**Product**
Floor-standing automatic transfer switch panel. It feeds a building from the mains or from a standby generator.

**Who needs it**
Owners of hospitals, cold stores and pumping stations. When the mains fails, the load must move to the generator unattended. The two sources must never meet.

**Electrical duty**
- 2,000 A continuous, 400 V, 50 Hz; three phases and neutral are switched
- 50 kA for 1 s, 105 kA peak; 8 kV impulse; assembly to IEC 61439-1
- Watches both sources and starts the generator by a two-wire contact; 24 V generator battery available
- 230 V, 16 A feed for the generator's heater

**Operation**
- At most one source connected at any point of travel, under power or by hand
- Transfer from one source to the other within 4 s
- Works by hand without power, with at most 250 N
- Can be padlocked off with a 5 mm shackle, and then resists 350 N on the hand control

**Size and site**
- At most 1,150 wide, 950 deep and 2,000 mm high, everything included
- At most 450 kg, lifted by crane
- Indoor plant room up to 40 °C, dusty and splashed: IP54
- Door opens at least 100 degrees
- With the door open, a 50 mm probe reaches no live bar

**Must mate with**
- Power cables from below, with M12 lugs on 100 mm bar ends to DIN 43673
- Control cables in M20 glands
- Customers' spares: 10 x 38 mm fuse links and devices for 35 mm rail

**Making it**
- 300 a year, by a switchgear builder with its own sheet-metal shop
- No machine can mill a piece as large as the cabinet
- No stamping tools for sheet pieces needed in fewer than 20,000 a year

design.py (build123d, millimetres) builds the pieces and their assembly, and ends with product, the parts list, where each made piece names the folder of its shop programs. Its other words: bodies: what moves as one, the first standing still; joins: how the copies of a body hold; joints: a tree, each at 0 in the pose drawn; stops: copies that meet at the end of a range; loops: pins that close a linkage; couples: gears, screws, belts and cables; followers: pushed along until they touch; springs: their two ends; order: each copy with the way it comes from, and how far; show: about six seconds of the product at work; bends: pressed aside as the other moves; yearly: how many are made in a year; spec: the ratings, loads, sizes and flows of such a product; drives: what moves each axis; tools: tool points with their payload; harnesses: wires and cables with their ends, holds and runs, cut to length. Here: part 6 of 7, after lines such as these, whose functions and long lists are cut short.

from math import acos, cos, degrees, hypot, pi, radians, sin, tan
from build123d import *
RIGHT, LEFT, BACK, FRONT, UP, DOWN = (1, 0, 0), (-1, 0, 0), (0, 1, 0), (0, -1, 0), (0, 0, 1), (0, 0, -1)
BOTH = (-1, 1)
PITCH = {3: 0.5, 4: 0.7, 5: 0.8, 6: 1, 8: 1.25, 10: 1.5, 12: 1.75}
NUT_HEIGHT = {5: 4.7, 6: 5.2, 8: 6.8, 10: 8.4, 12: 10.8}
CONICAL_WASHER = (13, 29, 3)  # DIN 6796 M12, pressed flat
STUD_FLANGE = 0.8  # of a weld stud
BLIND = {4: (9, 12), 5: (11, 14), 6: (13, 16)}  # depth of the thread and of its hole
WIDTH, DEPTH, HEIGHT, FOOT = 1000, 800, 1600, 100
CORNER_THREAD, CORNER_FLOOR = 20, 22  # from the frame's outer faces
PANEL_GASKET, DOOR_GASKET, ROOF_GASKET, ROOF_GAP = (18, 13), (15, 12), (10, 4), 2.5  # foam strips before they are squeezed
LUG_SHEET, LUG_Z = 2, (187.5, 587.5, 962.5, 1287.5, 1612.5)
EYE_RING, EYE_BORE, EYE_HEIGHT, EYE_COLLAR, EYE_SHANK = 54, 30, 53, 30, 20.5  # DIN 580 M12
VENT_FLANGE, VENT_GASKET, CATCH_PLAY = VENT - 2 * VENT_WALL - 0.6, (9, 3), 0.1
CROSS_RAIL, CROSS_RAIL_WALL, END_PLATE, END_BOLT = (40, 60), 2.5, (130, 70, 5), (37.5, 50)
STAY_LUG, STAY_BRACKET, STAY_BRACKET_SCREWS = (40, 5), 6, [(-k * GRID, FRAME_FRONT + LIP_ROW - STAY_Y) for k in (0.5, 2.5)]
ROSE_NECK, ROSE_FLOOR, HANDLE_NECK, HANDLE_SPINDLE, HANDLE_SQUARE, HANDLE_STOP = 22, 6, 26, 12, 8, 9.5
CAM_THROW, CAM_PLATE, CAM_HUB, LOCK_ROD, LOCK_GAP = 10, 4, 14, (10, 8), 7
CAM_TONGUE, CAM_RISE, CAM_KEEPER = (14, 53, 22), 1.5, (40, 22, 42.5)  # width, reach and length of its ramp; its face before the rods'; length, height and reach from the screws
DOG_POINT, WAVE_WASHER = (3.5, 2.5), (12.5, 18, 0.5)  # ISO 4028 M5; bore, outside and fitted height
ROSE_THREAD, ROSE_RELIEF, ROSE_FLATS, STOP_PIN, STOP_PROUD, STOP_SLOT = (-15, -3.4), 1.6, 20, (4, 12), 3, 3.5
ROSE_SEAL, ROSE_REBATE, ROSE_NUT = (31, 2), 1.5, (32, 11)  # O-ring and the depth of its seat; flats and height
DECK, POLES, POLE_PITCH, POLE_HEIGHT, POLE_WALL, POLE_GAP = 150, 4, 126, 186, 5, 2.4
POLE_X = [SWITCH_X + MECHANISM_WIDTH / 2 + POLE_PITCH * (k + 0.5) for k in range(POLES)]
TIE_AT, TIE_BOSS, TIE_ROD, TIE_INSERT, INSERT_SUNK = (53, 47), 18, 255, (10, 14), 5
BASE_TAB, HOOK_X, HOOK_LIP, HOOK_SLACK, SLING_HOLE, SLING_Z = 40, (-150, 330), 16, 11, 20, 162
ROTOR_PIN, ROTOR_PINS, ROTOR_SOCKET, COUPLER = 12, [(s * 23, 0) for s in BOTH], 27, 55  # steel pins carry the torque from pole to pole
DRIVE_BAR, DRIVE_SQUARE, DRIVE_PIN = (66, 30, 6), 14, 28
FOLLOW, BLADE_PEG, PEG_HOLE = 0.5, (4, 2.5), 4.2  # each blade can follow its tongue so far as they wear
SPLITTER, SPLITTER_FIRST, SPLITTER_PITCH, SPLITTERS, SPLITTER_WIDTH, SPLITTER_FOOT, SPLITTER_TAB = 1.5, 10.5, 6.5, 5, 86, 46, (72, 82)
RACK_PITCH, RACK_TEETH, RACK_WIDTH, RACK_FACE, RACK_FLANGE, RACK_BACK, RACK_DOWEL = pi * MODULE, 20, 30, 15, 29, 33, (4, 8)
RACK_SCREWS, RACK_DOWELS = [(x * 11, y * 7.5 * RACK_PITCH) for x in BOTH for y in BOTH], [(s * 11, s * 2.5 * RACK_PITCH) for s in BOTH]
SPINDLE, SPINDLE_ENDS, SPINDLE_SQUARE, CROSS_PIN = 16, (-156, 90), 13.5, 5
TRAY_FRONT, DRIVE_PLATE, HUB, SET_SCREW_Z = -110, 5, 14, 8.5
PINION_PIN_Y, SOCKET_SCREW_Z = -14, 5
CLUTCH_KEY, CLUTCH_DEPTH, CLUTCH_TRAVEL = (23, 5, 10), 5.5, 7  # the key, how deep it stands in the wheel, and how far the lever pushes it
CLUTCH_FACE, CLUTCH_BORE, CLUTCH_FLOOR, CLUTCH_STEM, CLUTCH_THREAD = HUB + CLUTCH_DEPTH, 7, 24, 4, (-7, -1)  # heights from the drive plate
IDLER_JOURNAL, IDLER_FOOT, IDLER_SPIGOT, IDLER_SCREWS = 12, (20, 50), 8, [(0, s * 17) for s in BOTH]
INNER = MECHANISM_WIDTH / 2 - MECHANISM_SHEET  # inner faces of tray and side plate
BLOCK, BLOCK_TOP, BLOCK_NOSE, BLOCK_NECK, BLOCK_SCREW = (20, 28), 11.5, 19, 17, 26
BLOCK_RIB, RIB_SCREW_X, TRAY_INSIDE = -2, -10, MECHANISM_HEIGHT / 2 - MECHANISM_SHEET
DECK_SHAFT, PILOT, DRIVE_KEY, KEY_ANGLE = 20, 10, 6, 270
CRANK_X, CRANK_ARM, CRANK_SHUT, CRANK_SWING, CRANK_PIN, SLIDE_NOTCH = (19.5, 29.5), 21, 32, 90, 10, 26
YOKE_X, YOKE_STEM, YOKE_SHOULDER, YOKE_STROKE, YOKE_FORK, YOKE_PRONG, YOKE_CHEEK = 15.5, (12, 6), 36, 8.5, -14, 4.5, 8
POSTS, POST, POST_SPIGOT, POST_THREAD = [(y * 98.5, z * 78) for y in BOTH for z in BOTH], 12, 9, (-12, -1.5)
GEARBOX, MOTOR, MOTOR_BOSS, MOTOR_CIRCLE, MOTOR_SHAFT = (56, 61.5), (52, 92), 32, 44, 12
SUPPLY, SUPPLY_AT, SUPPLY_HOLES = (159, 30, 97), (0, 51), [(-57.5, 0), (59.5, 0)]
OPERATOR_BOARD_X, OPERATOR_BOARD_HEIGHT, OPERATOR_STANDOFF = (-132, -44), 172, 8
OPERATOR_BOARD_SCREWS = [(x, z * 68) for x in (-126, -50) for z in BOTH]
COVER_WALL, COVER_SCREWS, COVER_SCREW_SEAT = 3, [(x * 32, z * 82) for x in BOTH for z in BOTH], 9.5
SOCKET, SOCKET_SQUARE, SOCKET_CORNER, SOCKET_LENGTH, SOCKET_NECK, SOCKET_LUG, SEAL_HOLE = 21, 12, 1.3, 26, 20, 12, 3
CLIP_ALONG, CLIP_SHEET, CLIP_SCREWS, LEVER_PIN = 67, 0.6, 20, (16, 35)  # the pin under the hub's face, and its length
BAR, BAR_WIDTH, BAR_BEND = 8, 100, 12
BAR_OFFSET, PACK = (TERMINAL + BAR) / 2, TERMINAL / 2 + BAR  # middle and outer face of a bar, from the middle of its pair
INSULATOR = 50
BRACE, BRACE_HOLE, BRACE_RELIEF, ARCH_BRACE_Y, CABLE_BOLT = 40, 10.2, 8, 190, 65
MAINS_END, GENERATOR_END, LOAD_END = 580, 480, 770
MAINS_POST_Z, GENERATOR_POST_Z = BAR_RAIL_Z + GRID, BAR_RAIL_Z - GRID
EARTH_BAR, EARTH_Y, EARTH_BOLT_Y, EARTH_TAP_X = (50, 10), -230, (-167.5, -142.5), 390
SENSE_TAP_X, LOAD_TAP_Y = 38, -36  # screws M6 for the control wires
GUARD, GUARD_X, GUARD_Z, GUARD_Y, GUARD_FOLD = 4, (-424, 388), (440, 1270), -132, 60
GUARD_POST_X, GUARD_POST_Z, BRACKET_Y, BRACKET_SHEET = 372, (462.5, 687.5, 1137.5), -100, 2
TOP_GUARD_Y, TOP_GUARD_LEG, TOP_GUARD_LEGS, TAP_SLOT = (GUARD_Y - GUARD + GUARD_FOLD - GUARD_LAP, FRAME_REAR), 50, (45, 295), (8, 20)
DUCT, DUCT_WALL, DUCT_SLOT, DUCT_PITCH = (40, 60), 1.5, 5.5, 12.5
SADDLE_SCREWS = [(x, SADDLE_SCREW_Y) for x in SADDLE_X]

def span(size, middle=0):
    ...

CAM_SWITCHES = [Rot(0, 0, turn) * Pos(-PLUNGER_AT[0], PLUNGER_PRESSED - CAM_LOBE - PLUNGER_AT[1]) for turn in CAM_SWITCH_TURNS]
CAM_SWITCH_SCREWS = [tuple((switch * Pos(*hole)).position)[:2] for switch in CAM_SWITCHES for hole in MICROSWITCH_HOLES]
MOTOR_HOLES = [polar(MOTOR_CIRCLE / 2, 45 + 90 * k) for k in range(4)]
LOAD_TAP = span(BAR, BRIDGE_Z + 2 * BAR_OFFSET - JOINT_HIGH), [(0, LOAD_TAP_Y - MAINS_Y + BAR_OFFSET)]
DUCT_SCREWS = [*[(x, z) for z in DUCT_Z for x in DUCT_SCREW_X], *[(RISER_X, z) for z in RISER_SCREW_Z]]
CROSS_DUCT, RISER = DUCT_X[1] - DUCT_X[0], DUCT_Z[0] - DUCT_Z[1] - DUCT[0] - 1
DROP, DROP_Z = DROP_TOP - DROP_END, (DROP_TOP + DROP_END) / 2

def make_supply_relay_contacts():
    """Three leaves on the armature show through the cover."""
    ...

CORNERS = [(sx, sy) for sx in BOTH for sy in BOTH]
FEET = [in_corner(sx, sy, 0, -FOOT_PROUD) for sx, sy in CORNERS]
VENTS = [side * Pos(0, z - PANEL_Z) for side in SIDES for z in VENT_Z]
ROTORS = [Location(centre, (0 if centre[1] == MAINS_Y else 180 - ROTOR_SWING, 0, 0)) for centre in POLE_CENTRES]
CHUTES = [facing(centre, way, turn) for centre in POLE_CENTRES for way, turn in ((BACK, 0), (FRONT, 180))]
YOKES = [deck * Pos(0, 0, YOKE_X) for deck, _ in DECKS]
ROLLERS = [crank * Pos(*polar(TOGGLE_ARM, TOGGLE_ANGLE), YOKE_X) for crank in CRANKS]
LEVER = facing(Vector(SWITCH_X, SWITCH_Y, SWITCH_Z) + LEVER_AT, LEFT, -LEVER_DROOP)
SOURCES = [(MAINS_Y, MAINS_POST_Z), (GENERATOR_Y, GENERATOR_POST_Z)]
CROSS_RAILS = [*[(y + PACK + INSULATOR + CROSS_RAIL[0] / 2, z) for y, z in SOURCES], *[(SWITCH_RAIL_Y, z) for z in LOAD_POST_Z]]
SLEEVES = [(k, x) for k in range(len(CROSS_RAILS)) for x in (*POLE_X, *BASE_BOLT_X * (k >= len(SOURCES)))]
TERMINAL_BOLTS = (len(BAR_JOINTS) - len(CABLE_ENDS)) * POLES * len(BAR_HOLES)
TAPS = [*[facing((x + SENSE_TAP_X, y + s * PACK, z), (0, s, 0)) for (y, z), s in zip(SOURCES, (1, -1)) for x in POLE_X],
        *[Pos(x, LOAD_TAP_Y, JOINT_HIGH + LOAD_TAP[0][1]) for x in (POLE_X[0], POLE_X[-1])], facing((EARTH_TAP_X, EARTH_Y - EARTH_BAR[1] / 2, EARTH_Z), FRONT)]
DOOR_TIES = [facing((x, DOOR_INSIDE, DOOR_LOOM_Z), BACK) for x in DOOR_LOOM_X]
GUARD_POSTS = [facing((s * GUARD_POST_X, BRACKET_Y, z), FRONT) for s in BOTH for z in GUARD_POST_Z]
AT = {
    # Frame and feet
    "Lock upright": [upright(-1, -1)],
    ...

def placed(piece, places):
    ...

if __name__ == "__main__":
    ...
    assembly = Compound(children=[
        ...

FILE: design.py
        *placed(make_supply_relay_contacts(), AT["Supply relay contacts"]),  # Supply relay contacts
    ])


# Materials and finishes

PAINT = "#c6c1b6 paint"
PAINTED, PAINTED_SECTION = ("steel DC01", PAINT), ("mild steel S235", PAINT)
PLATED_SHEET, PLATED, GALVANISED = ("steel DC01", "zinc steel"), ("mild steel S235", "zinc steel"), ("mild steel S235", "grey zinc steel")
ZINC_SHEET, SHAFT_STEEL, GEAR_STEEL = ("galvanised steel DX51D", "zinc steel"), ("steel C45", "steel"), ("alloy steel 42CrMo4", "blackened steel")
PLATED_ALLOY, COPPER, CLEAR_SHEET = ("alloy steel 42CrMo4", "zinc steel"), ("copper ETP", "copper"), ("PC", "clear")
POLYESTER, SWITCH_PLASTIC = ("BMC", "#6f706a plastic"), ("PC-ABS V0", "#6f706a plastic")
PLATED_STRONG = ("structural steel S355", "zinc steel")
GEAR_MOTOR = "planetary gear motor 56 mm with keyed shaft, 24 V 4.7 A, 22 rpm, 30 N m, short-time duty"
CAM_SWITCH = "sealed microswitch V3 with leads, plunger, normally closed, 5 A 250 V"
START_RELAY = "interface relay 24 V DC 0.65 W, 1 changeover 250 V 10 A, in its rail socket"
KEY_LOCK = "lock cylinder 14 x 24 with eccentric pin, half a turn, key free at both ends"
SUPPLY_RELAY = "power relay 230 V AC 2.2 VA, 3 changeovers, 16 A, tabs 4.8, rail foot"
PIN_SHEAR = {5: 17.54}
SELECTOR_SWITCH = "snap-in paddle switch, on-off with detent, 250 V 10 A, with leads"
SAFETY_SWITCH = "snap-in plunger switch 11 mm, changeover, spring return, 30 V 1 A, with leads"


def made(folder, stock, **more):
    return {"folder": folder, "material": stock[0], "finish": stock[1], **more}


def bought(name, material=None, finish=None, grams=None, **more):
    return {"bought": name, **({"material": material, "finish": finish, "grams": grams} if material else {}), **more}


def foam(strip, grams):
    return bought(f"self-adhesive EPDM foam strip {strip[0]} x {strip[1]}, ASTM D1056 2A0", "foam", "black rubber", grams)


def flange_bolt(d, length):
    return bought(f"flange bolt DIN 6921 M{d} x {length}, 8.8", "steel, class 8.8", "zinc steel", round(0.0058 * d * d * (length + 2.2 * d)), threads=threaded(d, (-length, 0)))


def flange_nut(d):
    return bought(f"flange nut DIN 6923 M{d}, serrated", "steel, class 8", "zinc steel", round(0.015 * d ** 3), threads=tapped(d, (0, d)))


def earth_stud():
    return bought("earthing weld stud M6 x 12", "mild steel S235", "copper", 3, threads=threaded(6, (STUD_FLANGE, 12)))


def spring_pin(d, length):
    return bought(f"slotted spring pin ISO 8752 {d} x {length}, heavy duty, {PIN_SHEAR[d]} kN", "spring steel", "blackened steel", round(0.0036 * d * d * length, 1))


def hard_pin(d, length):
    return bought(f"hardened dowel pin {d} m6 x {length}, steel, ISO 8734", "hardened steel, 60 HRC", "ground steel", round(0.0062 * d * d * length, 1))


def bush(bore, length, grams):
    return bought(f"wrapped bush {bore} x {bore + 2} x {length}, PTFE lined", "phosphor bronze", "bronze", grams)

def duct(length):
    return bought(f"slotted wiring duct 40 x 60, {length:.0f} long", "PVC", "#a9a8a0 plastic", round(0.25 * length))


def lid(length):
    return bought(f"lid for wiring duct 40, {length:.0f} long", "PVC", "#a9a8a0 plastic", round(0.1 * length))


def point(place, x=0, y=0, z=0):
    return [round(v, 3) for v in (place * Pos(x, y, z)).position]


def way(place, x=0, y=0, z=1):
    return [round(v, 4) for v in (place * Pos(x, y, z)).position - place.position]


def tapped(d, z, places=((0, 0),), plane=Plane.XY, pitch=None, male=False):
    return [{"male": male, "d": d, "pitch": pitch or PITCH[d], "from": point(plane.location, x, y, z[0]), "to": point(plane.location, x, y, z[1])} for x, y in places]


def threaded(d, z, pitch=None):
    return tapped(d, z, pitch=pitch, male=True)


BLOCK_THREADS = [*tapped(6, (-INNER, BLIND[6][0] - INNER), [(0, s * BLOCK_SCREW) for s in BOTH]),
                 *[t for s in BOTH for t in tapped(6, (s * TRAY_INSIDE, s * (TRAY_INSIDE - BLIND[6][0])), [(0, RIB_SCREW_X)], Plane.XZ)]]

PIECES = {
    # Frame and feet
    "Lock upright": made("lock_upright", ZINC_SHEET),
    "Hinge upright": made("hinge_upright", ZINC_SHEET),
    "Rear upright": made("rear_upright", ZINC_SHEET),
    "Width rail": made("width_rail", ZINC_SHEET),
    "Depth rail": made("depth_rail", ZINC_SHEET),
    "Frame corner": made("frame_corner", PLATED, threads=tapped(12, (0, CORNER_FLOOR), [(CORNER_THREAD, CORNER_THREAD)])),
    "Foot wall": made("foot_wall", GALVANISED),
    "Foot plate": made("foot_plate", GALVANISED),
    "Foot bolt": flange_bolt(12, 25),
    "Floor": made("floor", ZINC_SHEET),
    "Floor strap": made("floor_strap", ZINC_SHEET),
    "Gland plate": made("gland_plate", ("aluminium 5052-H32", "aluminium")),
    "Gland gasket": made("gland_gasket", ("foam", "black rubber")),
    "Gland plate screw": bought("TAPPING 5.5x13"),
    "Cable gland": bought("cable gland M20 x 1.5 with blanking plug", "PA6", "light grey plastic", 12, threads=threaded(20, (-10, 0), pitch=1.5)),
    "Gland nut": bought("gland lock nut M20 x 1.5", "PA6", "light grey plastic", 2, threads=tapped(20, (0, 6), pitch=1.5)),
    "Side rail": made("side_rail", ZINC_SHEET),
    "Side rail screw": bought("TAPPING 5.5x13"),
    "Cross rail": made("cross_rail", PLATED, threads=tapped(4, (CROSS_RAIL[1] / 2 - CROSS_RAIL_WALL, CROSS_RAIL[1] / 2), SADDLE_SCREWS)),
    "Rail sleeve": made("rail_sleeve", PLATED),
    "Cross rail end": made("cross_rail_end", PLATED),
    "Rail bolt": flange_bolt(8, 20),
    "Rail nut": flange_nut(8),
    "Shim": made("shim", ZINC_SHEET),
    # Panels
    "Side panel": made("side_panel", PAINTED),
    "Panel lug": made("panel_lug", PAINTED),
    "Lug screw": bought("TAPPING 5.5x13"),
    "Side rib": made("side_rib", PAINTED),
    "Side baffle": made("side_baffle", PAINTED),
    "Side gasket": foam(PANEL_GASKET, 90),
    "Vent frame": made("vent_frame", ("ABS V0", "#bdb8ad plastic")),
    "Vent gasket": foam(VENT_GASKET, 1.7),
    "Filter mat": made("filter_mat", ("felt", "grey felt")),  # an open polyester fleece
    "Vent grille": made("vent_grille", ("ABS V0", "#bdb8ad plastic")),
    "Back panel": made("back_panel", PAINTED),
    "Back rail": made("back_rail", PAINTED),
    "Back stile": made("back_stile", PAINTED),
    "Back gasket": foam(PANEL_GASKET, 100),
    "Back nut": bought("CLINCH M6"),
    "Back spacer": bought("self-retaining nylon spacer 6 x 10 x 8.5", "PA6", "black plastic", 0.5),
    "Back screw": bought("ISO7380 M6x20"),
    "Roof": made("roof", PAINTED),
    "Roof gasket": foam(ROOF_GASKET, 17),
    "Roof washer": bought("ISO7089 M12"),
    "Roof spacer": bought("nylon spacer 6 x 12 x 2.5", "PA6", "black plastic", 0.2),
    "Roof screw": bought("TAPPING 5.5x13"),
    "Eye washer": bought("ISO7089 M12"),
    "Eye bolt": bought("eye bolt DIN580 M12, 340 kg, steel C15E, zinc-plated", "forged steel C15E", "zinc steel", 163, threads=threaded(12, (-EYE_SHANK, 0))),
    "Panel stud": earth_stud(),
    "Panel stud nut": flange_nut(6),
    "Earth strap screw": bought("TAPPING 5.5x13"),
    "Warning label": bought("self-adhesive warning sign ISO 7010 W012", "PVC", "#e0b000 plastic", 1),
    # Door
    "Door": made("door", PAINTED),
    "Door stile": made("door_stile", PAINTED_SECTION),
    "Door rail": made("door_rail", PAINTED_SECTION),
    "Door gasket": foam(DOOR_GASKET, 80),
    "Hinge leaf": made("hinge_leaf", PLATED_ALLOY),
    "Hinge lug": made("hinge_lug", PAINTED_SECTION),
    "Hinge pin": bought("grooved pin ISO 8742 5 x 50", "stainless steel 303", "steel", 8),
    "Hinge nut": bought("CLINCH M5"),
    "Hinge screw": bought("ISO7380 M5x10"),
    "Stay lug": made("stay_lug", PAINTED_SECTION, threads=tapped(5, (0, STAY_LUG[1]))),
    "Stay bracket": made("stay_bracket", PLATED, threads=tapped(5, (0, STAY_BRACKET))),
    "Stay bracket screw": bought("TAPPING 5.5x16"),
    "Door stay": made("door_stay", ZINC_SHEET),
    "Stay screw": bought("short shoulder screw 6 x 3, M5 x 5, with locking patch", "steel C45", "zinc steel", 4, threads=threaded(5, (-5, 0))),
    "Handle rose": made("handle_rose", ("brass C360", "chrome"), threads=threaded(ROSE_NECK, ROSE_THREAD, pitch=1.5)),
    "Rose seal": bought("ORING 31x2"),
    "Rose nut": bought("thin nut DIN 439 M22 x 1.5", "mild steel S235", "zinc steel", 43, threads=tapped(ROSE_NECK, (0, ROSE_NUT[1]), pitch=1.5)),
    "Door handle": made("door_handle", ("stainless steel 304", "stainless steel")),
    "Handle spindle": made("handle_spindle", ("stainless steel 303", "stainless steel")),
    "Handle pin": bought("grooved pin ISO 8740 3 x 24", "stainless steel 303", "steel", 1.3),
    "Handle stop pin": hard_pin(*STOP_PIN),
    "Key cylinder": bought(KEY_LOCK, "brass C360", "chrome", 19),
    "Key plug": bought(KEY_LOCK, "brass C360", "chrome", 16),
    "Lock bolt": made("lock_bolt", ("stainless steel 303", "stainless steel")),
    "Handle seal": bought("ORING 9x1.8"),
    "Handle wave washer": bought("wave spring washer 12.5 x 18 x 0.2, three waves, 1.2 high, 50 N at 0.5", "spring steel", "blackened steel", 0.2),
    "Latch cam": made("latch_cam", PLATED, threads=tapped(4, (-CAM_PLATE, CAM_RISE), [(s * CAM_THROW, -s * CAM_THROW) for s in BOTH]) + tapped(5, (HANDLE_SQUARE / 2, 10), [(0, CAM_HUB / 2)], Plane.YZ)),
    "Cam set screw": bought("set screw with dog point ISO 4028 M5 x 8", "steel, 45H", "blackened steel", 0.8, threads=threaded(5, (DOG_POINT[1] - 8, 0))),
    "Upper lock rod": made("upper_lock_rod", PLATED),
    "Lower lock rod": made("lower_lock_rod", PLATED),
    "Rod screw": bought("short shoulder screw 5 x 4, M4 x 4, with locking patch", "steel C45", "zinc steel", 3, threads=threaded(4, (-4, 0))),
    "Rod guide": made("rod_guide", PAINTED),
    "Lock keeper": made("lock_keeper", ZINC_SHEET),
    "Cam keeper": made("cam_keeper", ZINC_SHEET),
    "Keeper screw": bought("TAPPING 5.5x16"),
    "Door stud": earth_stud(),
    "Door stud nut": flange_nut(6),
    "Tie mount": bought("self-adhesive cable tie mount 28 x 28", "PA6", "white plastic", 2),
    "Tie saddle": bought("screw-on cable tie mount 28 x 28", "PA6 V0", "black plastic", 2),
    "Saddle screw": bought("ISO7045 M4x8"),
    # Controller
    "Controller bezel": made("controller_bezel", ("PC-ABS V0", "#2a2a31 plastic")),
    "Display window": made("display_window", CLEAR_SHEET),
    "Keypad": made("keypad", ("rubber EPDM", "#b9b9b6 plastic")),
    "Display": bought("graphic LCD module 128 x 64 dots, 93 x 70, 5 V 0.4 W", "glass", "#5c5c3c plastic", 69),
    "Display screw": bought("TAPPING 2.2x6.5"),
    "Controller board": made("controller_board", ("FR4", "green")),
    "Display socket": bought("pin header, female 1x20, 2.54 mm pitch, 5 mm high", "PA6 V0", "black plastic", 1),
    "Controller board screw": bought("TAPPING 2.9x9.5"),
    "Voltage plug": bought("pluggable terminal block with header and coding pegs, 4 poles, 7.62, 630 V 12 A", "PA6 V0", "green plastic", 12),
    "Control plug": bought("pluggable terminal block with header, 12 poles, 5.08, 320 V 12 A", "PA6 V0", "green plastic", 26),
    "Controller case": made("controller_case", ("PC-ABS V0", "#2a2a31 plastic")),
    "Case screw": bought("TAPPING 2.9x13"),
    "Controller gasket": made("controller_gasket", ("foam", "black rubber")),
    "Controller clamp": made("controller_clamp", ZINC_SHEET),
    "Clamp screw": bought("TAPPING 3.5x9.5"),
    # Poles
    "Switch base": made("switch_base", ZINC_SHEET),
    "Pole front": made("pole_front", POLYESTER),
    "Pole shell": made("pole_shell", POLYESTER),
    "Pole pane": made("pole_pane", CLEAR_SHEET),
    "Tie insert": bought("self-tapping threaded insert for thermosets M6, 10 x 14", "free-cutting steel 11SMnPb30", "zinc steel", 5,
                         threads=tapped(6, (0, TIE_INSERT[1])) + threaded(TIE_INSERT[0], (0, TIE_INSERT[1]), pitch=-1.5)),
    "Tie rod": bought(f"ROD M6x{TIE_ROD}"),
    "Tie nut": flange_nut(6),
    "Terminal": made("terminal", COPPER),
    "Rotor": made("rotor", ("BMC", "#d8d4c8 plastic")),
    "Rotor buffer": made("rotor_buffer", ("rubber NBR", "black rubber")),  # 90 Shore A
    "Blade": made("blade", ("copper ETP", "silver")),
    "Blade iron": made("blade_iron", ("sintered steel", "blackened steel")),  # plain iron powder, without carbon
    "Contact spring": made("contact_spring", ("stainless steel 304", "stainless steel")),
    "Rotor coupler": hard_pin(ROTOR_PIN, COUPLER),
    "Drive bar": made("drive_bar", PLATED),
    "Drive pin": hard_pin(ROTOR_PIN, DRIVE_PIN),
    "Splitter plate": made("splitter_plate", PLATED_SHEET),
    "Chute cheek": made("chute_cheek", ("vulcanised fibre", "#9c3b2e plastic")),
    "Phase barrier": made("phase_barrier", ("PC V0", "clear")),
    # Mechanism
    "Mechanism tray": made("mechanism_tray", PLATED),
    "Tray nut": bought("CLINCH M6"),
    "Drive plate nut": bought("CLINCH M5"),
    "Tray screw": flange_bolt(6, 12),
    "Mechanism post": made("mechanism_post", PLATED, threads=tapped(6, (-INNER - 2.5, BLIND[6][0] - INNER - 2.5))),
    "Side plate": made("side_plate", PLATED),
    "Guide rod": made("guide_rod", SHAFT_STEEL, threads=[t for s in BOTH for t in tapped(4, [s * (TRAY_INSIDE - deep) for deep in (0, BLIND[4][0])])]),
    "Guide rod screw": bought("ISO7380 M4x10"),
    "Interlock slide": made("interlock_slide", GEAR_STEEL),
    "Slide rack": made("slide_rack", GEAR_STEEL, threads=tapped(4, (RACK_FLANGE, RACK_BACK), RACK_SCREWS)),
    "Rack screw": bought("ISO10642 M4x8"),
    "Rack dowel": bought("ISO2338 4x8"),
    "Deck shaft": made("deck_shaft", SHAFT_STEEL),
    "Drive key": bought("parallel key DIN 6885 B 6 x 6 x 10", "steel C45", "steel", 3),
    "Crank": made("crank", GEAR_STEEL),
    "Crank pin": hard_pin(CRANK_PIN, 16),
    "Toggle pin": hard_pin(CRANK_PIN, 18),
    "Toggle roller": made("toggle_roller", GEAR_STEEL),
    "Roller bush": bush(CRANK_PIN, YOKE_STEM[1], 1.5),
    "Toggle yoke": made("toggle_yoke", GEAR_STEEL),
    "Toggle spring": made("toggle_spring", ("spring steel", "blackened steel")),
    "Inner toggle spring": made("inner_toggle_spring", ("spring steel", "blackened steel")),
    "Bearing block": made("bearing_block", ("aluminium 6061-T6", "aluminium"), threads=BLOCK_THREADS),
    "Block screw": bought("ISO4762 M6x14"),
    "Rib screw": bought("ISO7380 M6x14"),
    "Spindle bush": bush(SPINDLE, BLOCK[0], 8),
    "Pilot bush": bush(PILOT, 8, 2),
    "Spindle": made("spindle", GEAR_STEEL),
    "Spindle circlip": bought("external circlip DIN 471 16 x 1", "spring steel", "blackened steel", 1, flexible=True),
    "Rack pinion": made("rack_pinion", GEAR_STEEL),
    "Hub pin": spring_pin(CROSS_PIN, 24),
    # Motor operator
    "Drive plate": made("drive_plate", PLATED, threads=tapped(4, (-DRIVE_PLATE, 0), COVER_SCREWS) + tapped(3, (-DRIVE_PLATE, 0), CAM_SWITCH_SCREWS + OPERATOR_BOARD_SCREWS)),
    "Drive plate screw": bought("ISO4762 M5x16"),
    "Flanged bush": bought("flanged composite bush 16 x 18 x 12, flange 24", "mild steel strip with sintered bronze and PTFE lining", "tin-plated steel", 6.29),
    "Motor gearbox": bought(GEAR_MOTOR, "steel and zinc", "steel", 799.5, threads=tapped(5, (0, -10), MOTOR_HOLES)),
    "Motor case": bought(GEAR_MOTOR, "zinc steel", "grey zinc steel", 900),
    "Motor shaft": bought(GEAR_MOTOR, "steel C45", "steel", 35.3),
    "Motor screw": bought("ISO7380 M5x16"),
    "Motor pinion": made("motor_pinion", GEAR_STEEL, threads=tapped(5, (-MOTOR_SHAFT / 2, -10.7), [(0, SET_SCREW_Z)], Plane.YZ)),
    "Pinion set screw": bought("ISO4026 M5x5"),
    "Pinion bridge": made("pinion_bridge", ("bronze CuAl10", "bronze")),
    "Idler stud": made("idler_stud", GEAR_STEEL, threads=tapped(8, (0, HUB - 0.1), IDLER_SCREWS)),
    "Idler screw": bought("ISO4762 M8x16"),
    "Idler gear": made("idler_gear", GEAR_STEEL),
    "Idler bush": bush(IDLER_JOURNAL, 12, 4),
    "Idler clip": bought("DIN6799 10"),
    "Position cam": made("position_cam", PLATED),
    "Spindle wheel": made("spindle_wheel", GEAR_STEEL),
    "Clutch key": made("clutch_key", GEAR_STEEL, threads=tapped(3, (-CLUTCH_KEY[2], 0))),
    "Clutch plunger": made("clutch_plunger", ("steel C45", "blackened steel"), threads=threaded(3, CLUTCH_THREAD)),
    "Clutch spring": made("clutch_spring", ("spring steel", "blackened steel")),
    "Lock disc": made("lock_disc", PLATED_ALLOY),
    "Padlock guide": made("padlock_guide", PLATED_STRONG),
    "Padlock slide": made("padlock_slide", PLATED_STRONG),
    "Safety switch": bought(SAFETY_SWITCH, "PA6 V0", "black plastic", 2.5),
    "Safety switch plunger": bought(SAFETY_SWITCH, "PA6 V0", "black plastic", 0.2),
    "Lever socket": made("lever_socket", PLATED_ALLOY, threads=tapped(5, (SOCKET_SQUARE / 2, SOCKET / 2), [(0, SOCKET_SCREW_Z)], Plane.YZ)),
    "Socket set screw": bought("ISO4026 M5x5"),
    "Cam switch": bought(CAM_SWITCH, "pbt", "black plastic", 6.1),
    "Cam switch plunger": bought(CAM_SWITCH, "pbt", "red plastic", 0.1),
    "Cam switch screw": bought("ISO7045 M3x14"),
    "Motor supply": bought("side-fixing power supply, 230 V to 24 V 156 W, 6.5 A", "aluminium 5052-H32", "aluminium", 480, threads=tapped(3, (0, -5), SUPPLY_HOLES)),
    "Supply screw": bought("ISO7045 M3x6"),
    "Board standoff": bought("hexagon standoff M3 x 8, male-female, brass", "brass C360", "brass", 2, threads=threaded(3, (-4, 0)) + tapped(3, (2, OPERATOR_STANDOFF))),
    "Operator board": made("operator_board", ("FR4", "green")),
    "Operator board screw": bought("ISO7045 M3x6"),
    "Operator plug": bought("pluggable terminal block with header, 4 poles, 5.08, 320 V 12 A", "PA6 V0", "#8fc98f plastic", 9),
    "Supply plug": bought("pluggable terminal block with header, 3 poles, 7.62, 630 V 12 A", "PA6 V0", "#8fc98f plastic", 9),
    "Operator post": made("operator_post", ("free-cutting steel 11SMnPb30", "zinc steel"), threads=threaded(6, POST_THREAD) + tapped(5, (94, 105))),
    "Operator case": made("operator_case", SWITCH_PLASTIC),
    "Operator fascia": made("operator_fascia", ("PC", "#3a3a40 plastic")),
    "Selector body": bought(SELECTOR_SWITCH, "PA6 V0", "#dedacc plastic", 12),
    "Selector paddle": bought(SELECTOR_SWITCH, "PA6 V0", "#ece8da plastic", 3),
    "Operator end cover": made("operator_end_cover", SWITCH_PLASTIC),
    "End cover screw": bought("ISO7380 M5x12"),
    "Mechanism cover": made("mechanism_cover", SWITCH_PLASTIC),
    "Label strip": made("label_strip", ("PC", "#ece8da plastic")),
    "Cover screw": bought("hexalobular pan head screw ISO 14583 M4 x 30", "steel, class 8.8", "zinc steel", 3.3, threads=threaded(4, (-30, 0))),
    "Position dial": made("position_dial", SWITCH_PLASTIC),
    "Lever clip": made("lever_clip", ("stainless spring steel 301", "stainless steel"), flexible=True),
    "Clip screw": bought("TAPPING 3.5x9.5"),
    "Hand lever": made("hand_lever", ("aluminium A356", "black paint")),
    "Lever nose": made("lever_nose", PLATED_ALLOY),
    "Lever detent": bought("press-in ball plunger 4 x 5, heavy spring", "stainless steel 303", "steel", 0.4),
    "Lever pin": spring_pin(CROSS_PIN, LEVER_PIN[1]),
    # Bars
    "Base bolt": flange_bolt(10, 60),
    "Base nut": flange_nut(10),
    "Post insulator": bought("busbar insulator 50 high M10", "BMC with brass inserts", "red plastic", 154.7, threads=tapped(10, (0, 17.5)) + tapped(10, (INSULATOR, INSULATOR - 17.5))),
    "Insulator bolt": flange_bolt(10, 55),
    "Support bolt": flange_bolt(10, 45),
    "Brace nut": flange_nut(10),
    "Bar brace": made("bar_brace", ("GPO-3 laminate", "#9c3b2e plastic")),
    "Mains bar": made("mains_bar", COPPER, threads=tapped(6, span(BAR), [(SENSE_TAP_X, MAINS_POST_Z - MAINS_END)])),
    "Generator bar": made("generator_bar", COPPER, threads=tapped(6, span(BAR), [(SENSE_TAP_X, GENERATOR_POST_Z - GENERATOR_END)])),
    "Bridge bar": made("bridge_bar", COPPER),
    "Inner load bar": made("inner_load_bar", COPPER),
    "Outer load bar": made("outer_load_bar", COPPER, threads=tapped(6, *LOAD_TAP)),
    "Bar packer": made("bar_packer", COPPER),
    "Bar bolt": flange_bolt(12, 50),
    "Cable bolt": flange_bolt(12, CABLE_BOLT),  # threaded to the head, and long enough for two lugs of 8
    "Bar nut": bought("combi nut M12 with captive conical washer DIN 6796", "steel, class 8", "zinc steel", 29, threads=tapped(12, (CONICAL_WASHER[2], CONICAL_WASHER[2] + NUT_HEIGHT[12]))),
    "Earth bar": made("earth_bar", COPPER, threads=tapped(6, span(EARTH_BAR[1]), [(EARTH_TAP_X, 0)], Plane.XZ)),
    "Earth bar bolt": flange_bolt(8, 25),
    "Earth bar nut": flange_nut(8),
    "Tap screw": flange_bolt(6, 10),
    # Guard
    "Guard bracket": made("guard_bracket", ZINC_SHEET),
    "Bracket screw": bought("TAPPING 5.5x13"),
    "Guard post": bought("hexagon standoff M6 x 32, female-female, steel", "free-cutting steel 11SMnPb30", "zinc steel", 15, threads=tapped(6, (0, BRACKET_Y - GUARD_Y))),
    "Guard washer": bought("large washer ISO7093 M6, 18 x 1.6", "mild steel S235", "zinc steel", 3),
    "Guard screw": bought("ISO7380 M6x16"),
    "Guard": made("guard", CLEAR_SHEET),
    "Top guard": made("top_guard", CLEAR_SHEET),
    "Lower guard": made("lower_guard", CLEAR_SHEET),
    "Guard foot screw": bought("TAPPING 5.5x16"),
    # Control plate
    "Control plate": made("control_plate", ZINC_SHEET),
    "Control plate screw": bought("TAPPING 5.5x13"),
    "Plate stud": bought("STUD M6x16"),
    "Plate stud nut": flange_nut(6),
    "Rail plate": made("rail_plate", ZINC_SHEET),
    "DIN rail": bought("slotted DIN rail 35 x 7.5, cut to length", "galvanised steel DX51D", "zinc steel", 150),
    "DIN rail screw": bought("TAPPING 4.2x9.5"),
    "Upper duct": duct(CROSS_DUCT),
    "Lower duct": duct(CROSS_DUCT),
    "Riser duct": duct(RISER),
    "Drop duct": duct(DROP),
    "Duct screw": bought("TAPPING 4.2x9.5"),
    "Duct lid": lid(CROSS_DUCT),
    "Riser lid": lid(RISER),
    "Drop lid": lid(DROP),
    "Fuse holder": bought("modular fuse holder 10 x 38, 1 pole, 690 V 32 A, with gG link", "PA6-GF30 V0", "#d5d3c6 plastic", 66),
    "Rail terminal": bought("rail terminal 6 mm2 41 A", "PA6-GF30 V0", "light grey plastic", 12),
    "Twin terminal": bought("two-level rail terminal 4 mm2 32 A", "PA6-GF30 V0", "light grey plastic", 16),
    "Fuse terminal": bought("two-level fuse terminal 4 mm2, with a link 5 x 20 of 2 A in its upper level", "PA6-GF30 V0", "light grey plastic", 18),
    "Partition": bought("partition plate for rail terminals", "PA6 V0", "light grey plastic", 3),
    "End stop": bought("end stop for 35 mm rail", "PA6 V0", "black plastic", 9),
    "Start relay socket": bought(START_RELAY, "PA6 V0", "#2f86d0 plastic", 40),
    "Start relay": bought(START_RELAY, "PC", "#55506a plastic", 20),
    "Timer module": bought("plug-in timer module 12 to 24 V", "PC", "white plastic", 10),
    "Supply relay": bought(SUPPLY_RELAY, "PBT-GF30 V0", "#9a8670 plastic", 70),
    "Supply relay cover": bought(SUPPLY_RELAY, "PC", "clear", 12),
    "Supply relay contacts": bought(SUPPLY_RELAY, "copper", "copper", 3),
}


def every(*pieces):
    return [f"{piece}-{k + 1}" for piece in pieces for k in range(len(AT[piece]))]


def share(piece, k, count=1):
    """The k-th lot of so many copies, counted from 0."""
    return every(piece)[k * count:(k + 1) * count]


def joined(piece, hosts, how):
    """The copies of a piece, shared evenly among their hosts."""
    copies, hosts = every(piece), every(hosts) if isinstance(hosts, str) else hosts
    return [[copy, hosts[k * len(hosts) // len(copies)], how] for k, copy in enumerate(copies)]


MOUNTS = every("Tie mount")
DOOR_MOUNTS, PLATE_MOUNTS = MOUNTS[:len(DOOR_TIES)], MOUNTS[len(DOOR_TIES):]
UPRIGHTS = ["Lock upright-1", "Rear upright-1", "Hinge upright-1", "Rear upright-2"]
RAIL_DEVICES = ("Fuse holder", "Rail terminal", "Twin terminal", "Fuse terminal", "Partition", "End stop", "Start relay socket", "Supply relay cover")

JOINS = [
    # The frame, feet, cross rails and hinge lugs are arc welded; panel lugs and ribs are spot welded, the floor and the door's stiffener stitch welded.
    # Seam sealer closes the joints of floor and frame, and of stiffener and door, between the stitches
    *[[name, f"Frame corner-{k + 1 + 4 * level}", "weld"] for k, name in enumerate(UPRIGHTS) for level in (0, 1)],
    *[[f"Width rail-{2 * level + y + 1}", f"Frame corner-{4 * level + 2 * x + y + 1}", "weld"] for level in (0, 1) for x in (0, 1) for y in (0, 1)],
    *[[f"Depth rail-{2 * level + x + 1}", f"Frame corner-{4 * level + 2 * x + y + 1}", "weld"] for level in (0, 1) for x in (0, 1) for y in (0, 1)],
    *joined("Foot plate", "Foot wall", "weld"), *joined("Cross rail end", "Cross rail", "weld"), *joined("Panel lug", "Side panel", "weld"),
    *[["Floor-1", rail, "weld"] for rail in share("Width rail", 0, 2) + share("Depth rail", 0, 2)], *joined("Floor strap", "Floor", "weld"), *joined("Gland gasket", "Gland plate", "glue"),
    *joined("Side rib", "Side panel", "weld"), *joined("Side baffle", "Side panel", "weld"), *joined("Back rail", "Back panel", "weld"), *joined("Back stile", "Back panel", "weld"),
    *[[rail, stile, "weld"] for rail in every("Back rail") for stile in every("Back stile")],
    *[[sleeve, f"Cross rail-{k + 1}", "weld"] for sleeve, (k, _) in zip(every("Rail sleeve"), SLEEVES)],
    *[[copy, "Door-1", "weld"] for copy in every("Door stile", "Door rail", "Rod guide")], *joined("Hinge lug", ["Door stile-2"], "weld"),
    *joined("Stay lug", ["Door rail-2"], "weld"),
    *joined("Back nut", "Rear upright", "press"), *joined("Hinge nut", "Hinge upright", "press"), *joined("Hinge pin", "Hinge leaf", "press"),
    *joined("Side gasket", "Side panel", "glue"), *joined("Back gasket", "Back panel", "glue"), *joined("Roof gasket", "Roof", "glue"),
    *[["Door gasket-1", tube, "glue"] for tube in every("Door stile", "Door rail")],
    *joined("Warning label", every("Door", "Side panel", "Back panel"), "glue"),
    *joined("Vent gasket", "Vent frame", "glue"), *joined("Vent frame", "Side panel", "snap"), *joined("Vent grille", "Vent frame", "snap"),
    # The key cylinder also has retaining compound in its seat
    *joined("Key cylinder", "Door handle", "press"), *joined("Handle stop pin", "Door handle", "press"), *joined("Handle pin", "Door handle", "press"),
    *joined("Door stud", ["Door stile-2"], "weld"), *joined("Panel stud", every("Side panel", "Roof", "Back panel"), "weld"), *joined("Plate stud", "Control plate", "press"),
    *[[mount, host, "glue"] for mounts, host in ((DOOR_MOUNTS, "Door-1"), (PLATE_MOUNTS, "Control plate-1")) for mount in mounts],
    *joined("Display window", "Controller bezel", "glue"), *joined("Keypad", "Controller bezel", "glue"),
    *joined("Voltage plug", "Controller board", "solder"), *joined("Control plug", "Controller board", "solder"), *joined("Display socket", "Controller board", "solder"),
    *joined("Pole pane", "Pole front", "glue"), *joined("Rotor buffer", share("Pole shell", 0, 2 * POLES), "glue"), *joined("Phase barrier", "Switch base", "snap"),
    # The splitters' tabs are only a push fit in the cheeks; the ribs of the shell hold each chute together
    *[[plate, cheek, "press"] for k in range(len(CHUTES)) for plate in share("Splitter plate", k, SPLITTERS) for cheek in share("Chute cheek", k, 2)],
    *joined("Mechanism post", "Mechanism tray", "weld"), *joined("Tray nut", "Mechanism tray", "press"), *joined("Drive plate nut", "Mechanism tray", "press"),
    *joined("Crank pin", "Crank", "press"), *joined("Toggle pin", "Crank", "press"), *joined("Rack dowel", "Interlock slide", "press"),
    *joined("Drive pin", "Drive bar", "press"), *joined("Roller bush", "Toggle roller", "press"),
    *joined("Spindle bush", "Bearing block", "press"), *joined("Pilot bush", "Bearing block", "press"),
    *joined("Flanged bush", "Drive plate", "press"), *joined("Idler bush", "Idler gear", "press"),
    *joined("Hub pin", "Spindle", "press"), *joined("Lever detent", "Lever nose", "press"), *joined("Position dial", "Lever socket", "press"),
    *joined("Operator plug", "Operator board", "solder"), *joined("Supply plug", "Operator board", "solder"),
    *joined("Operator fascia", "Operator case", "glue"), *joined("Selector body", "Operator case", "snap"),
    *joined("Safety switch", every("Operator end cover", "Padlock guide"), "snap"),
    *joined("Label strip", "Mechanism cover", "glue"), *joined("Lever pin", "Hand lever", "press"), *joined("Hand lever", "Lever clip", "snap"),
    *[join for piece in RAIL_DEVICES for join in joined(piece, "DIN rail", "snap")],
    *joined("Timer module", "Start relay socket", "press"),  # its pins are gripped by the socket's spring contacts
    *joined("Duct lid", every("Upper duct", "Lower duct"), "snap"), *joined("Riser lid", "Riser duct", "snap"), *joined("Drop lid", "Drop duct", "snap"),
]


# Order of assembly

AISLE_X = POLE_X[-1] + POLE_PITCH / 2 + 42
PLATE_SHIMS, LUG_SHIMS = share("Shim", len(CROSS_RAILS), 2), every("Shim")[-2 * len(LUG_Z):]


def put(copies, side=None, travel=60):
    copies = [copies] if isinstance(copies, str) else copies
    return {"put": copies, "from": list(side), "travel": travel} if side else {"put": copies}


def led(copies, *moves):
    return {"put": [copies] if isinstance(copies, str) else copies, "path": [list(move) for move in moves]}


def axially(copies, travel=20, sense=1):
    """Screws, nuts and washers come along their own axes: one step for each way that they face."""
    ways = {}
    for copy in copies:
        piece, _, number = copy.rpartition("-")
        ways.setdefault(tuple(way(AT[piece][int(number) - 1], z=sense)), []).append(copy)
    return [put(names, side, travel) for side, names in ways.items()]


def fasten(*pieces, travel=20):
    return [step for piece in pieces for step in axially(every(piece), travel)]


def singly(steps):
    return [{**step, "put": [copy]} for step in steps for copy in step["put"]]


def group(name, *steps):
    return {"group": name, "steps": list(steps)}


def frame_steps():
    steps = [put("Frame corner-1"), put("Width rail-1", UP), put("Depth rail-1", UP), put(["Frame corner-2", "Frame corner-3"], UP), put("Width rail-2", UP), put("Depth rail-2", UP), put("Frame corner-4", UP),
             group("floor", put("Floor-1"), put(every("Floor strap"), DOWN)), put("@floor", UP),
             group("hinge upright", put("Hinge upright-1"), *fasten("Hinge nut", travel=8)),
             *[group(f"rear upright {k + 1}", put(share("Rear upright", k)), *axially(share("Back nut", k, 4), 8)) for k in (0, 1)],
             *[put(name, UP) for name in ("Lock upright-1", "@hinge upright", "@rear upright 1", "@rear upright 2")],
             put(share("Frame corner", 1, 4), UP), put(share("Width rail", 1, 2), UP), put(share("Depth rail", 1, 2), UP)]
    for k, foot in enumerate(FEET):
        low, high = share("Foot plate", k, 2)
        steps += [group(f"foot {k + 1}", put(share("Foot wall", k)), put(low, DOWN), put(high, UP)), put(f"@foot {k + 1}", DOWN),
                  led(share("Foot bolt", k), (0, 0, -35), way(foot, FOOT, FOOT, 0))]
    return [*steps, *fasten("Side rail", "Side rail screw", travel=30)]


def gland_steps():
    """The plates go in and out through the door, under the bars, with the side panels on."""
    steps = []
    for k, (plate, gasket) in enumerate(zip(every("Gland plate"), every("Gland gasket")), 1):
        steps += [group(f"gland plate {k}", put(plate), put(gasket, DOWN)), led(f"@gland plate {k}", (0, 0, 40), (0, -DEPTH, 0))]
    return [*steps, *singly(fasten("Gland plate screw", travel=30)), *fasten("Cable gland", "Gland nut", travel=30)]


def rotor_groups(k):
    """Each blade goes into its pocket beside the peg, and is pushed onto it."""
    blades, irons = share("Blade", k, 4), share("Blade iron", k, 2)
    inner = [group(f"inner blade {2 * k + n + 1}", put(blades[n]), put(irons[n], side, 30)) for n, side in enumerate((LEFT, RIGHT))]
    names = [*[f"@{blade['group']}" for blade in inner], *blades[2:]]
    fitted = [led(name, (side * (BLADE_PEG[1] - FOLLOW + 0.1), 0, 0), way(ROTORS[k], z=100)) for name, side in zip(names, 2 * BOTH)]
    return [*inner, group(f"rotor {k + 1}", put(share("Rotor", k)), *fitted, put(share("Contact spring", k, 4), way(ROTORS[k]), 80))]


def chute_group(k):
    near, far = share("Chute cheek", k, 2)
    side = way(CHUTES[k], 1, 0, 0)
    return group(f"chute {k + 1}", put(near), put(share("Splitter plate", k, SPLITTERS), side), put(far, side))


def deck_steps(deck):
    """Into the rear shells of a deck: arc chutes, terminals, the row of rotors, and the other chutes."""
    poles = range(POLES * deck, POLES * (deck + 1))
    bar = group(f"drive bar {deck + 1}", put(share("Drive bar", deck)), put(share("Drive pin", deck, 2), RIGHT))
    row = [put(f"@rotor {poles[0] + 1}"), put(f"@{bar['group']}", LEFT)]
    for k in poles[1:]:
        row += [put(share("Rotor coupler", k - deck - 1, 2), RIGHT), put(f"@rotor {k + 1}", RIGHT)]
    return [bar, *[step for k in poles for step in rotor_groups(k)], *[chute_group(2 * k + c) for k in poles for c in (0, 1)], group(f"rotors {deck + 1}", *row),
            *[put(f"@chute {2 * k + 1}", FRONT, 100) for k in poles], put(share("Terminal", deck, 2 * POLES), FRONT),
            put(f"@rotors {deck + 1}", FRONT, 120), *[put(f"@chute {2 * k + 2}", FRONT, 100) for k in poles]]

def mechanism_steps():
    # Each toggle goes in with its springs held in a clamp, and the screws of mechanism and drive are set with thread locker
    toggles = [group(f"toggle {k + 1}", put(share("Toggle yoke", k)), *[put(share(spring, k), way(yoke, 0, 1, 0), 80) for spring in ("Inner toggle spring", "Toggle spring")]) for k, yoke in enumerate(YOKES)]
    rollers = [group(f"roller {k + 1}", put(share("Toggle roller", k)), put(share("Roller bush", k), LEFT)) for k in range(len(ROLLERS))]
    return [
        group("slide", put("Interlock slide-1"), *fasten("Rack dowel"), put("Slide rack-1", LEFT), *fasten("Rack screw"), put(every("Guide rod"), UP, 200)), *toggles, *rollers,
        group("spindle", put("Side plate-1"), put("Motor supply-1", LEFT), *fasten("Supply screw"), put(every("Bearing block"), RIGHT), *fasten("Block screw", "Pilot bush", "Spindle bush", travel=30),
              put("Rack pinion-1", RIGHT), put("Spindle-1", FRONT, 260), put("Hub pin-1", RIGHT), put("Spindle circlip-1", BACK, 20)),
        group("drive", put("Drive plate-1"), *fasten("Flanged bush", "Idler stud", "Idler screw", "Board standoff"), put(every("Motor gearbox", "Motor case", "Motor shaft"), BACK),
              put("Motor pinion-1", FRONT), *fasten("Pinion set screw", travel=10), put("Pinion bridge-1", FRONT), *fasten("Motor screw", travel=50)),
        group("operator board", put("Operator board-1"), put(every("Operator plug", "Supply plug"), FRONT)),
        group("idler", put("Idler gear-1"), put("Idler bush-1", FRONT)),
        group("padlock guide", put("Padlock guide-1"), put(["Safety switch-2", "Safety switch plunger-2"], DOWN, 20)),
        group("mechanism", put("Mechanism tray-1"), put(every("Mechanism post"), LEFT, 100), *fasten("Tray nut", "Drive plate nut", travel=8), put("@slide", LEFT, 100), *fasten("Guide rod screw"),
              *[put(every(piece), LEFT, 100) for piece in ("Deck shaft", "Drive key", "Crank", "Crank pin")],
              *[led(f"@toggle {k + 1}", way(yoke, 0, -5, 0), (-100, 0, 0)) for k, yoke in enumerate(YOKES)],
              *[led(f"@roller {k + 1}", way(YOKES[k], *aside, 0), (-100, 0, 0)) for k, aside in enumerate(((2, -3), (-5, 1.5)))], put(every("Toggle pin"), LEFT, 100),
              put("@spindle", LEFT, 100), *fasten("Operator post", "Rib screw"), put("@drive", FRONT, 220), put("@padlock guide", FRONT), *fasten("Drive plate screw", travel=50),
              *[put(share("Cam switch", k) + share("Cam switch plunger", k), FRONT) for k in range(len(CAM_SWITCHES))], *fasten("Cam switch screw"),
              put("Clutch key-1", RIGHT), *fasten("Position cam", "Spindle wheel", "Clutch spring", "Clutch plunger", travel=60), put("@operator board", FRONT), *fasten("Operator board screw"),
              put("@idler", FRONT), put("Idler clip-1", LEFT, 14), put("Lock disc-1", FRONT), put("Lever socket-1", FRONT), *fasten("Socket set screw"))]


def switch_steps():
    fronts = [group(f"pole front {k + 1}", put(share("Pole front", k)), put(share("Pole pane", k), FRONT), put(share("Tie insert", k, 4), BACK)) for k in range(POLES)]
    shells = [group(f"pole shell {k + 1}", put(share("Pole shell", k)), put(share("Rotor buffer", k, 2), way(shell, z=-1), 80)) for k, shell in enumerate(AT["Pole shell"][:2 * POLES])]
    return [
        *fronts, *shells, *mechanism_steps(),
        group("operator case", put("Operator case-1"), put(every("Selector body", "Selector paddle"), FRONT), led("Operator fascia-1", (0, -2, 0), (0, 0, 8), (0, -30, 0))),
        group("end cover", put("Operator end cover-1"), put(["Safety switch-1", "Safety switch plunger-1"], LEFT, 20)),
        group("lever", put("Hand lever-1"), put("Lever nose-1", LEFT), *fasten("Lever pin", "Lever detent", travel=50)),
        group("switch", put("Switch base-1"), put(share("Pole shell", 2, POLES), FRONT), *deck_steps(1), *[put(f"@{shell['group']}", FRONT, 100) for shell in shells[::-1]],
              *deck_steps(0), *[put(f"@pole front {k + 1}", FRONT, 100) for k in range(POLES)],
              *fasten("Tie rod", travel=TIE_ROD), *fasten("Tie nut"), put("@mechanism", LEFT), *fasten("Tray screw"),
              put("Padlock slide-1", FRONT), put("Mechanism cover-1", FRONT, 80), *fasten("Cover screw", "Position dial", "Label strip", travel=50),
              put("@operator case", LEFT, 130), put("@end cover", LEFT), *fasten("End cover screw", "Lever clip", "Clip screw"))]


def bolted(joint, poles=range(POLES)):
    """The four bolts of each bar joint, handed in from the aisle on the right of the poles."""
    length = 50 if 4 * joint * POLES < TERMINAL_BOLTS else CABLE_BOLT
    lots = ((every("Bar bolt", "Cable bolt"), -length - 2), (every("Bar nut"), length - 2 * PACK + 2))
    return [led(copies[4 * (joint * POLES + pole):][:4], (0, travel, 0), (AISLE_X - POLE_X[pole], 0, 0)) for pole in poles for copies, travel in lots]


def cross_rail_steps(k, *moves):
    sleeves = [sleeve for sleeve, (rail, _) in zip(every("Rail sleeve"), SLEEVES) if rail == k]
    rail = group(f"cross rail {k + 1}", put(share("Cross rail", k)), put(sleeves, FRONT), *axially(share("Cross rail end", k, 2), sense=-1),
                 *axially(share("Post insulator", k, POLES)), *axially(share("Insulator bolt", k, POLES), 60))
    return [rail, led(f"@cross rail {k + 1}", *moves), led(share("Shim", k, 2), (0, 0, 50), (-30, 0, 0)), *singly(axially(share("Rail bolt", k, 4), 25)), *axially(share("Rail nut", k, 4), 25)]


def source_steps(deck, bar):
    return [put(share(bar, 1, POLES), DOWN, 100), put(share("Bar brace", deck) + share("Bar packer", deck, POLES), FRONT, 20), put(share(bar, 0, POLES), DOWN, 100),
            put(share("Support bolt", deck, POLES), FRONT, 48), *bolted(deck), *bolted(4 + deck)]


def power_steps():
    steps = [step for k in (1, 2, 3) for step in cross_rail_steps(k, (0, 0, 1100))]
    steps += [led("@switch", (0, 1 - HOOK_SLACK, 0), (0, 0, HOOK_LIP + 4), (0, -700, 0)), led("Base bolt-1", (0, -72, 0), (0, 0, -100), (0, -600, 0)),
              *singly(axially(every("Base bolt")[1:], 72)), *fasten("Base nut"), *source_steps(1, "Generator bar"),
              *cross_rail_steps(0, (0, 0, -150), (0, -500, 0)), *fasten("Tie saddle", "Saddle screw"), *source_steps(0, "Mains bar")]
    for pole in range(POLES):
        steps += [put(share("Inner load bar", pole), UP, 100), put(share("Bridge bar", pole), UP, 100), *bolted(3, [pole])]
    *braces, arch_brace = every("Bar brace")[len(SOURCES):]
    steps += [put(braces + share("Bar packer", 2, POLES), BACK), put(arch_brace, UP)]
    for pole in range(POLES):
        steps += [put(share("Outer load bar", pole), UP, 100), *bolted(2, [pole]), *axially(every("Support bolt")[2 * POLES + pole::POLES], 60),
                  led(share("Brace nut", pole), (0, 0, -16), (AISLE_X - POLE_X[pole], 0, 0)), *bolted(6, [pole])]
    sense = share("Tap screw", 0, 2 * POLES)
    taps = [led(screw, way(tap, z=20), (POLE_PITCH / 2 - SENSE_TAP_X, 0, 0), (0, 0, MAINS_END - 15 - tap.position.Z), (AISLE_X - tap.position.X, 0, 0)) for screw, tap in zip(sense, TAPS)]
    taps += singly(axially(every("Tap screw")[len(sense):], 32))
    return [*steps, put(every("Phase barrier"), FRONT, 2 * DECK + 20), put("Earth bar-1", UP, 100), *singly(fasten("Earth bar bolt", travel=30)), *fasten("Earth bar nut", travel=30), *taps]


def control_steps():
    units = {"Start relay socket-1": every("Start relay"), "Supply relay cover-1": every("Supply relay", "Supply relay contacts")}
    devices = [put([copy, *units.get(copy, [])], FRONT) for copy in every(*RAIL_DEVICES)]
    return [group("control plate", put("Control plate-1"), put(every("Plate stud") + PLATE_MOUNTS, BACK), *fasten("Plate stud nut"),
                  put("Rail plate-1", FRONT), put(every("DIN rail", "Upper duct", "Lower duct", "Riser duct"), FRONT),
                  put(every("DIN rail screw") + every("Duct screw")[:len(DUCT_SCREWS)], FRONT, 80), *devices, put("Timer module-1", FRONT)),
            *[put(copy, FRONT, 20) for copy in every("Guard bracket")], *singly(fasten("Bracket screw", "Guard post")), *singly(axially(share("Guard screw", 0, len(GUARD_POSTS)))),
            put("@control plate", UP, 400), put(PLATE_SHIMS, BACK), *singly(fasten("Control plate screw")),
            led("Drop duct-1", (0, -DUCT[1] - 0.5, 0), (0, 0, 20), (0, -300, 0)), put(every("Duct screw")[len(DUCT_SCREWS):], FRONT, 80), put(every("Duct lid", "Riser lid"), FRONT), put("Drop lid-1", FRONT, 30)]


def guard_steps():
    posts, legs = len(GUARD_POSTS), [(s, y) for s in BOTH for y in TOP_GUARD_LEGS]
    washers, screws = every("Guard washer"), every("Guard foot screw")
    steps = [led("Top guard-1", (0, 0, 40), (0, DEPTH, 0))]
    for (s, y), *copies in zip(legs, washers[posts:], screws):
        steps += [led(copy, (-s * 22, 0, 0), (0, 0, -92), (0, sum(TOP_GUARD_LEGS) / 2 - y, 0), (s * 150, 0, 0)) for copy in copies]
    from_front = (0, -70, 0), (0, 0, 40), (0, -300, 0)
    return [*steps, led("Guard-1", *from_front), led("Lower guard-1", (0, -28, 0), (0, 0, 335), (0, -300, 0)), led(washers[:posts], *from_front),
            *singly(axially(washers[posts + len(legs):]) + axially(share("Guard screw", 1, posts) + screws[len(legs):])), led("@lever", (-24, 0, 0), way(LEVER, -150, z=0), (-300, 0, 0))]  # in between two side rails, and its grip forward through the guard


def door_steps():
    return [group("controller board", put("Controller board-1"), put(every("Voltage plug", "Control plug"), BACK), put("Display socket-1", FRONT)),
            group("controller", put("Controller bezel-1"), put("Display window-1", FRONT), put(every("Keypad", "Display"), BACK), *fasten("Display screw"), put("@controller board", BACK),
                  *fasten("Controller board screw"), put("Controller case-1", BACK), *fasten("Case screw", travel=40), put("Controller gasket-1", BACK)),
            group("handle", put("Door handle-1"), put("Lock bolt-1", DOWN), put(every("Key cylinder", "Key plug"), FRONT), put("Handle spindle-1", BACK), put("Handle pin-1", RIGHT),
                  put(every("Handle stop pin"), BACK), put("Handle seal-1", BACK, 80)),
            group("rose", put("Handle rose-1"), put("Rose seal-1", BACK)),
            group("door", put("Door-1"), *[put(every(piece), BACK) for piece in ("Door stile", "Door rail", "Hinge lug", "Stay lug", "Rod guide")], *fasten("Door stud", "Door stud nut"), put(["Door gasket-1", *DOOR_MOUNTS], BACK),
                  put("@rose", FRONT), put("Rose nut-1", BACK), put("@handle", FRONT, 100), put("Handle wave washer-1", BACK), put("Latch cam-1", BACK), *fasten("Cam set screw"),
                  put("Upper lock rod-1", UP, HEIGHT / 2), put("Lower lock rod-1", DOWN, HEIGHT / 2), *fasten("Rod screw"),
                  put("@controller", FRONT), put(every("Controller clamp"), BACK), *fasten("Clamp screw")),
            put(every("Hinge leaf"), FRONT), *fasten("Hinge screw"),
            put("@door", FRONT, 100), led(every("Hinge pin"), (0, 0, 58), (0, 12.5, 0), (40, 0, 0)),
            *[led(every(piece), (0, 0, -22), (0, 60, 0), (0, 0, 150)) for piece in ("Stay bracket", "Stay bracket screw", "Door stay", "Stay screw")],
            *[led(keeper, (120, 0, 0), (0, 100, 0)) for keeper in every("Lock keeper")], led("Cam keeper-1", (0, 0, -100), (0, 60, 0), (-120, 0, 0)),
            *[led(screw, way(place, z=18), (40, 0, 0), way(place, z=42), (0, 100, 0), (-240, 0, 0)) for screw, place in zip(share("Keeper screw", 0, 4), AT["Keeper screw"])],
            *[led(screw, (30, 0, 0), (0, 0, -100), (-150, 0, 0)) for screw in share("Keeper screw", 2, 2)]]


def stud_steps(k):
    return [step for piece in ("Panel stud", "Panel stud nut") for step in axially(share(piece, k))]


def panel_steps():
    # Eye bolts and the screws of roof and back are set with thread sealant
    steps = fasten("Earth strap screw") + [group(f"vent {k + 1}", put(share("Vent frame", k)), *axially(share("Vent gasket", k))) for k in range(len(VENTS))]
    for k, side in enumerate((LEFT, RIGHT)):
        inward = [-v for v in side]
        steps += [group(f"side {k + 1}", put(share("Side panel", k)), put(share("Panel lug", k, 2 * len(LUG_Z)) + share("Side rib", k, 2) + share("Side baffle", k), inward),
                        put(share("Side gasket", k), inward), *stud_steps(k), *[put(f"@vent {2 * k + n}", side) for n in (1, 2)]), put(f"@side {k + 1}", side, 80),
                  put(LUG_SHIMS[k * len(LUG_Z):][:len(LUG_Z)], inward, 40)]
    steps += [led(share("Lug screw", k, len(LUG_Z)), (0, -sy * 20, 0), (-sx * 50, 0, 0)) for k, (sx, sy) in enumerate(CORNERS)]
    return [*steps, group("roof", put("Roof-1"), *stud_steps(2), put("Roof gasket-1", DOWN)), *fasten("Roof washer", "Roof spacer"), put("@roof", UP), *fasten("Eye washer", "Eye bolt", "Roof screw", travel=30),
            group("back", put("Back panel-1"), put(every("Back stile"), FRONT), put(every("Back rail"), FRONT), *stud_steps(3), put("Back gasket-1", FRONT)),
            *fasten("Back spacer"), put("@back", BACK), *fasten("Back screw", "Filter mat", "Vent grille", "Warning label", travel=30)]


# Motion

def hinge(name, host, body, place, axis=None, limits=None, **more):
    return {"name": name, "type": "hinge", "on": host, "moves": body, "at": point(place), "axis": list(axis or way(place)), **({"range": list(limits)} if limits else {}), **more}


def slide(name, host, body, place, axis, limits, **more):
    return {"name": name, "type": "slide", "on": host, "moves": body, "at": point(place), "axis": list(axis), "range": list(limits), **more}


DECK_NAMES, POSITIONS = ("mains", "generator"), ("I", "0", "II")
DOOR_PIECES = ("Door", "Door stile", "Door rail", "Door gasket", "Hinge lug", "Stay lug", "Handle rose", "Rose seal", "Rose nut", "Handle wave washer", "Rod guide", "Door stud", "Door stud nut",
               "Controller bezel", "Display window", "Keypad", "Display", "Display screw", "Display socket", "Controller board", "Controller board screw", "Voltage plug", "Control plug",
               "Controller case", "Case screw", "Controller gasket", "Controller clamp", "Clamp screw")
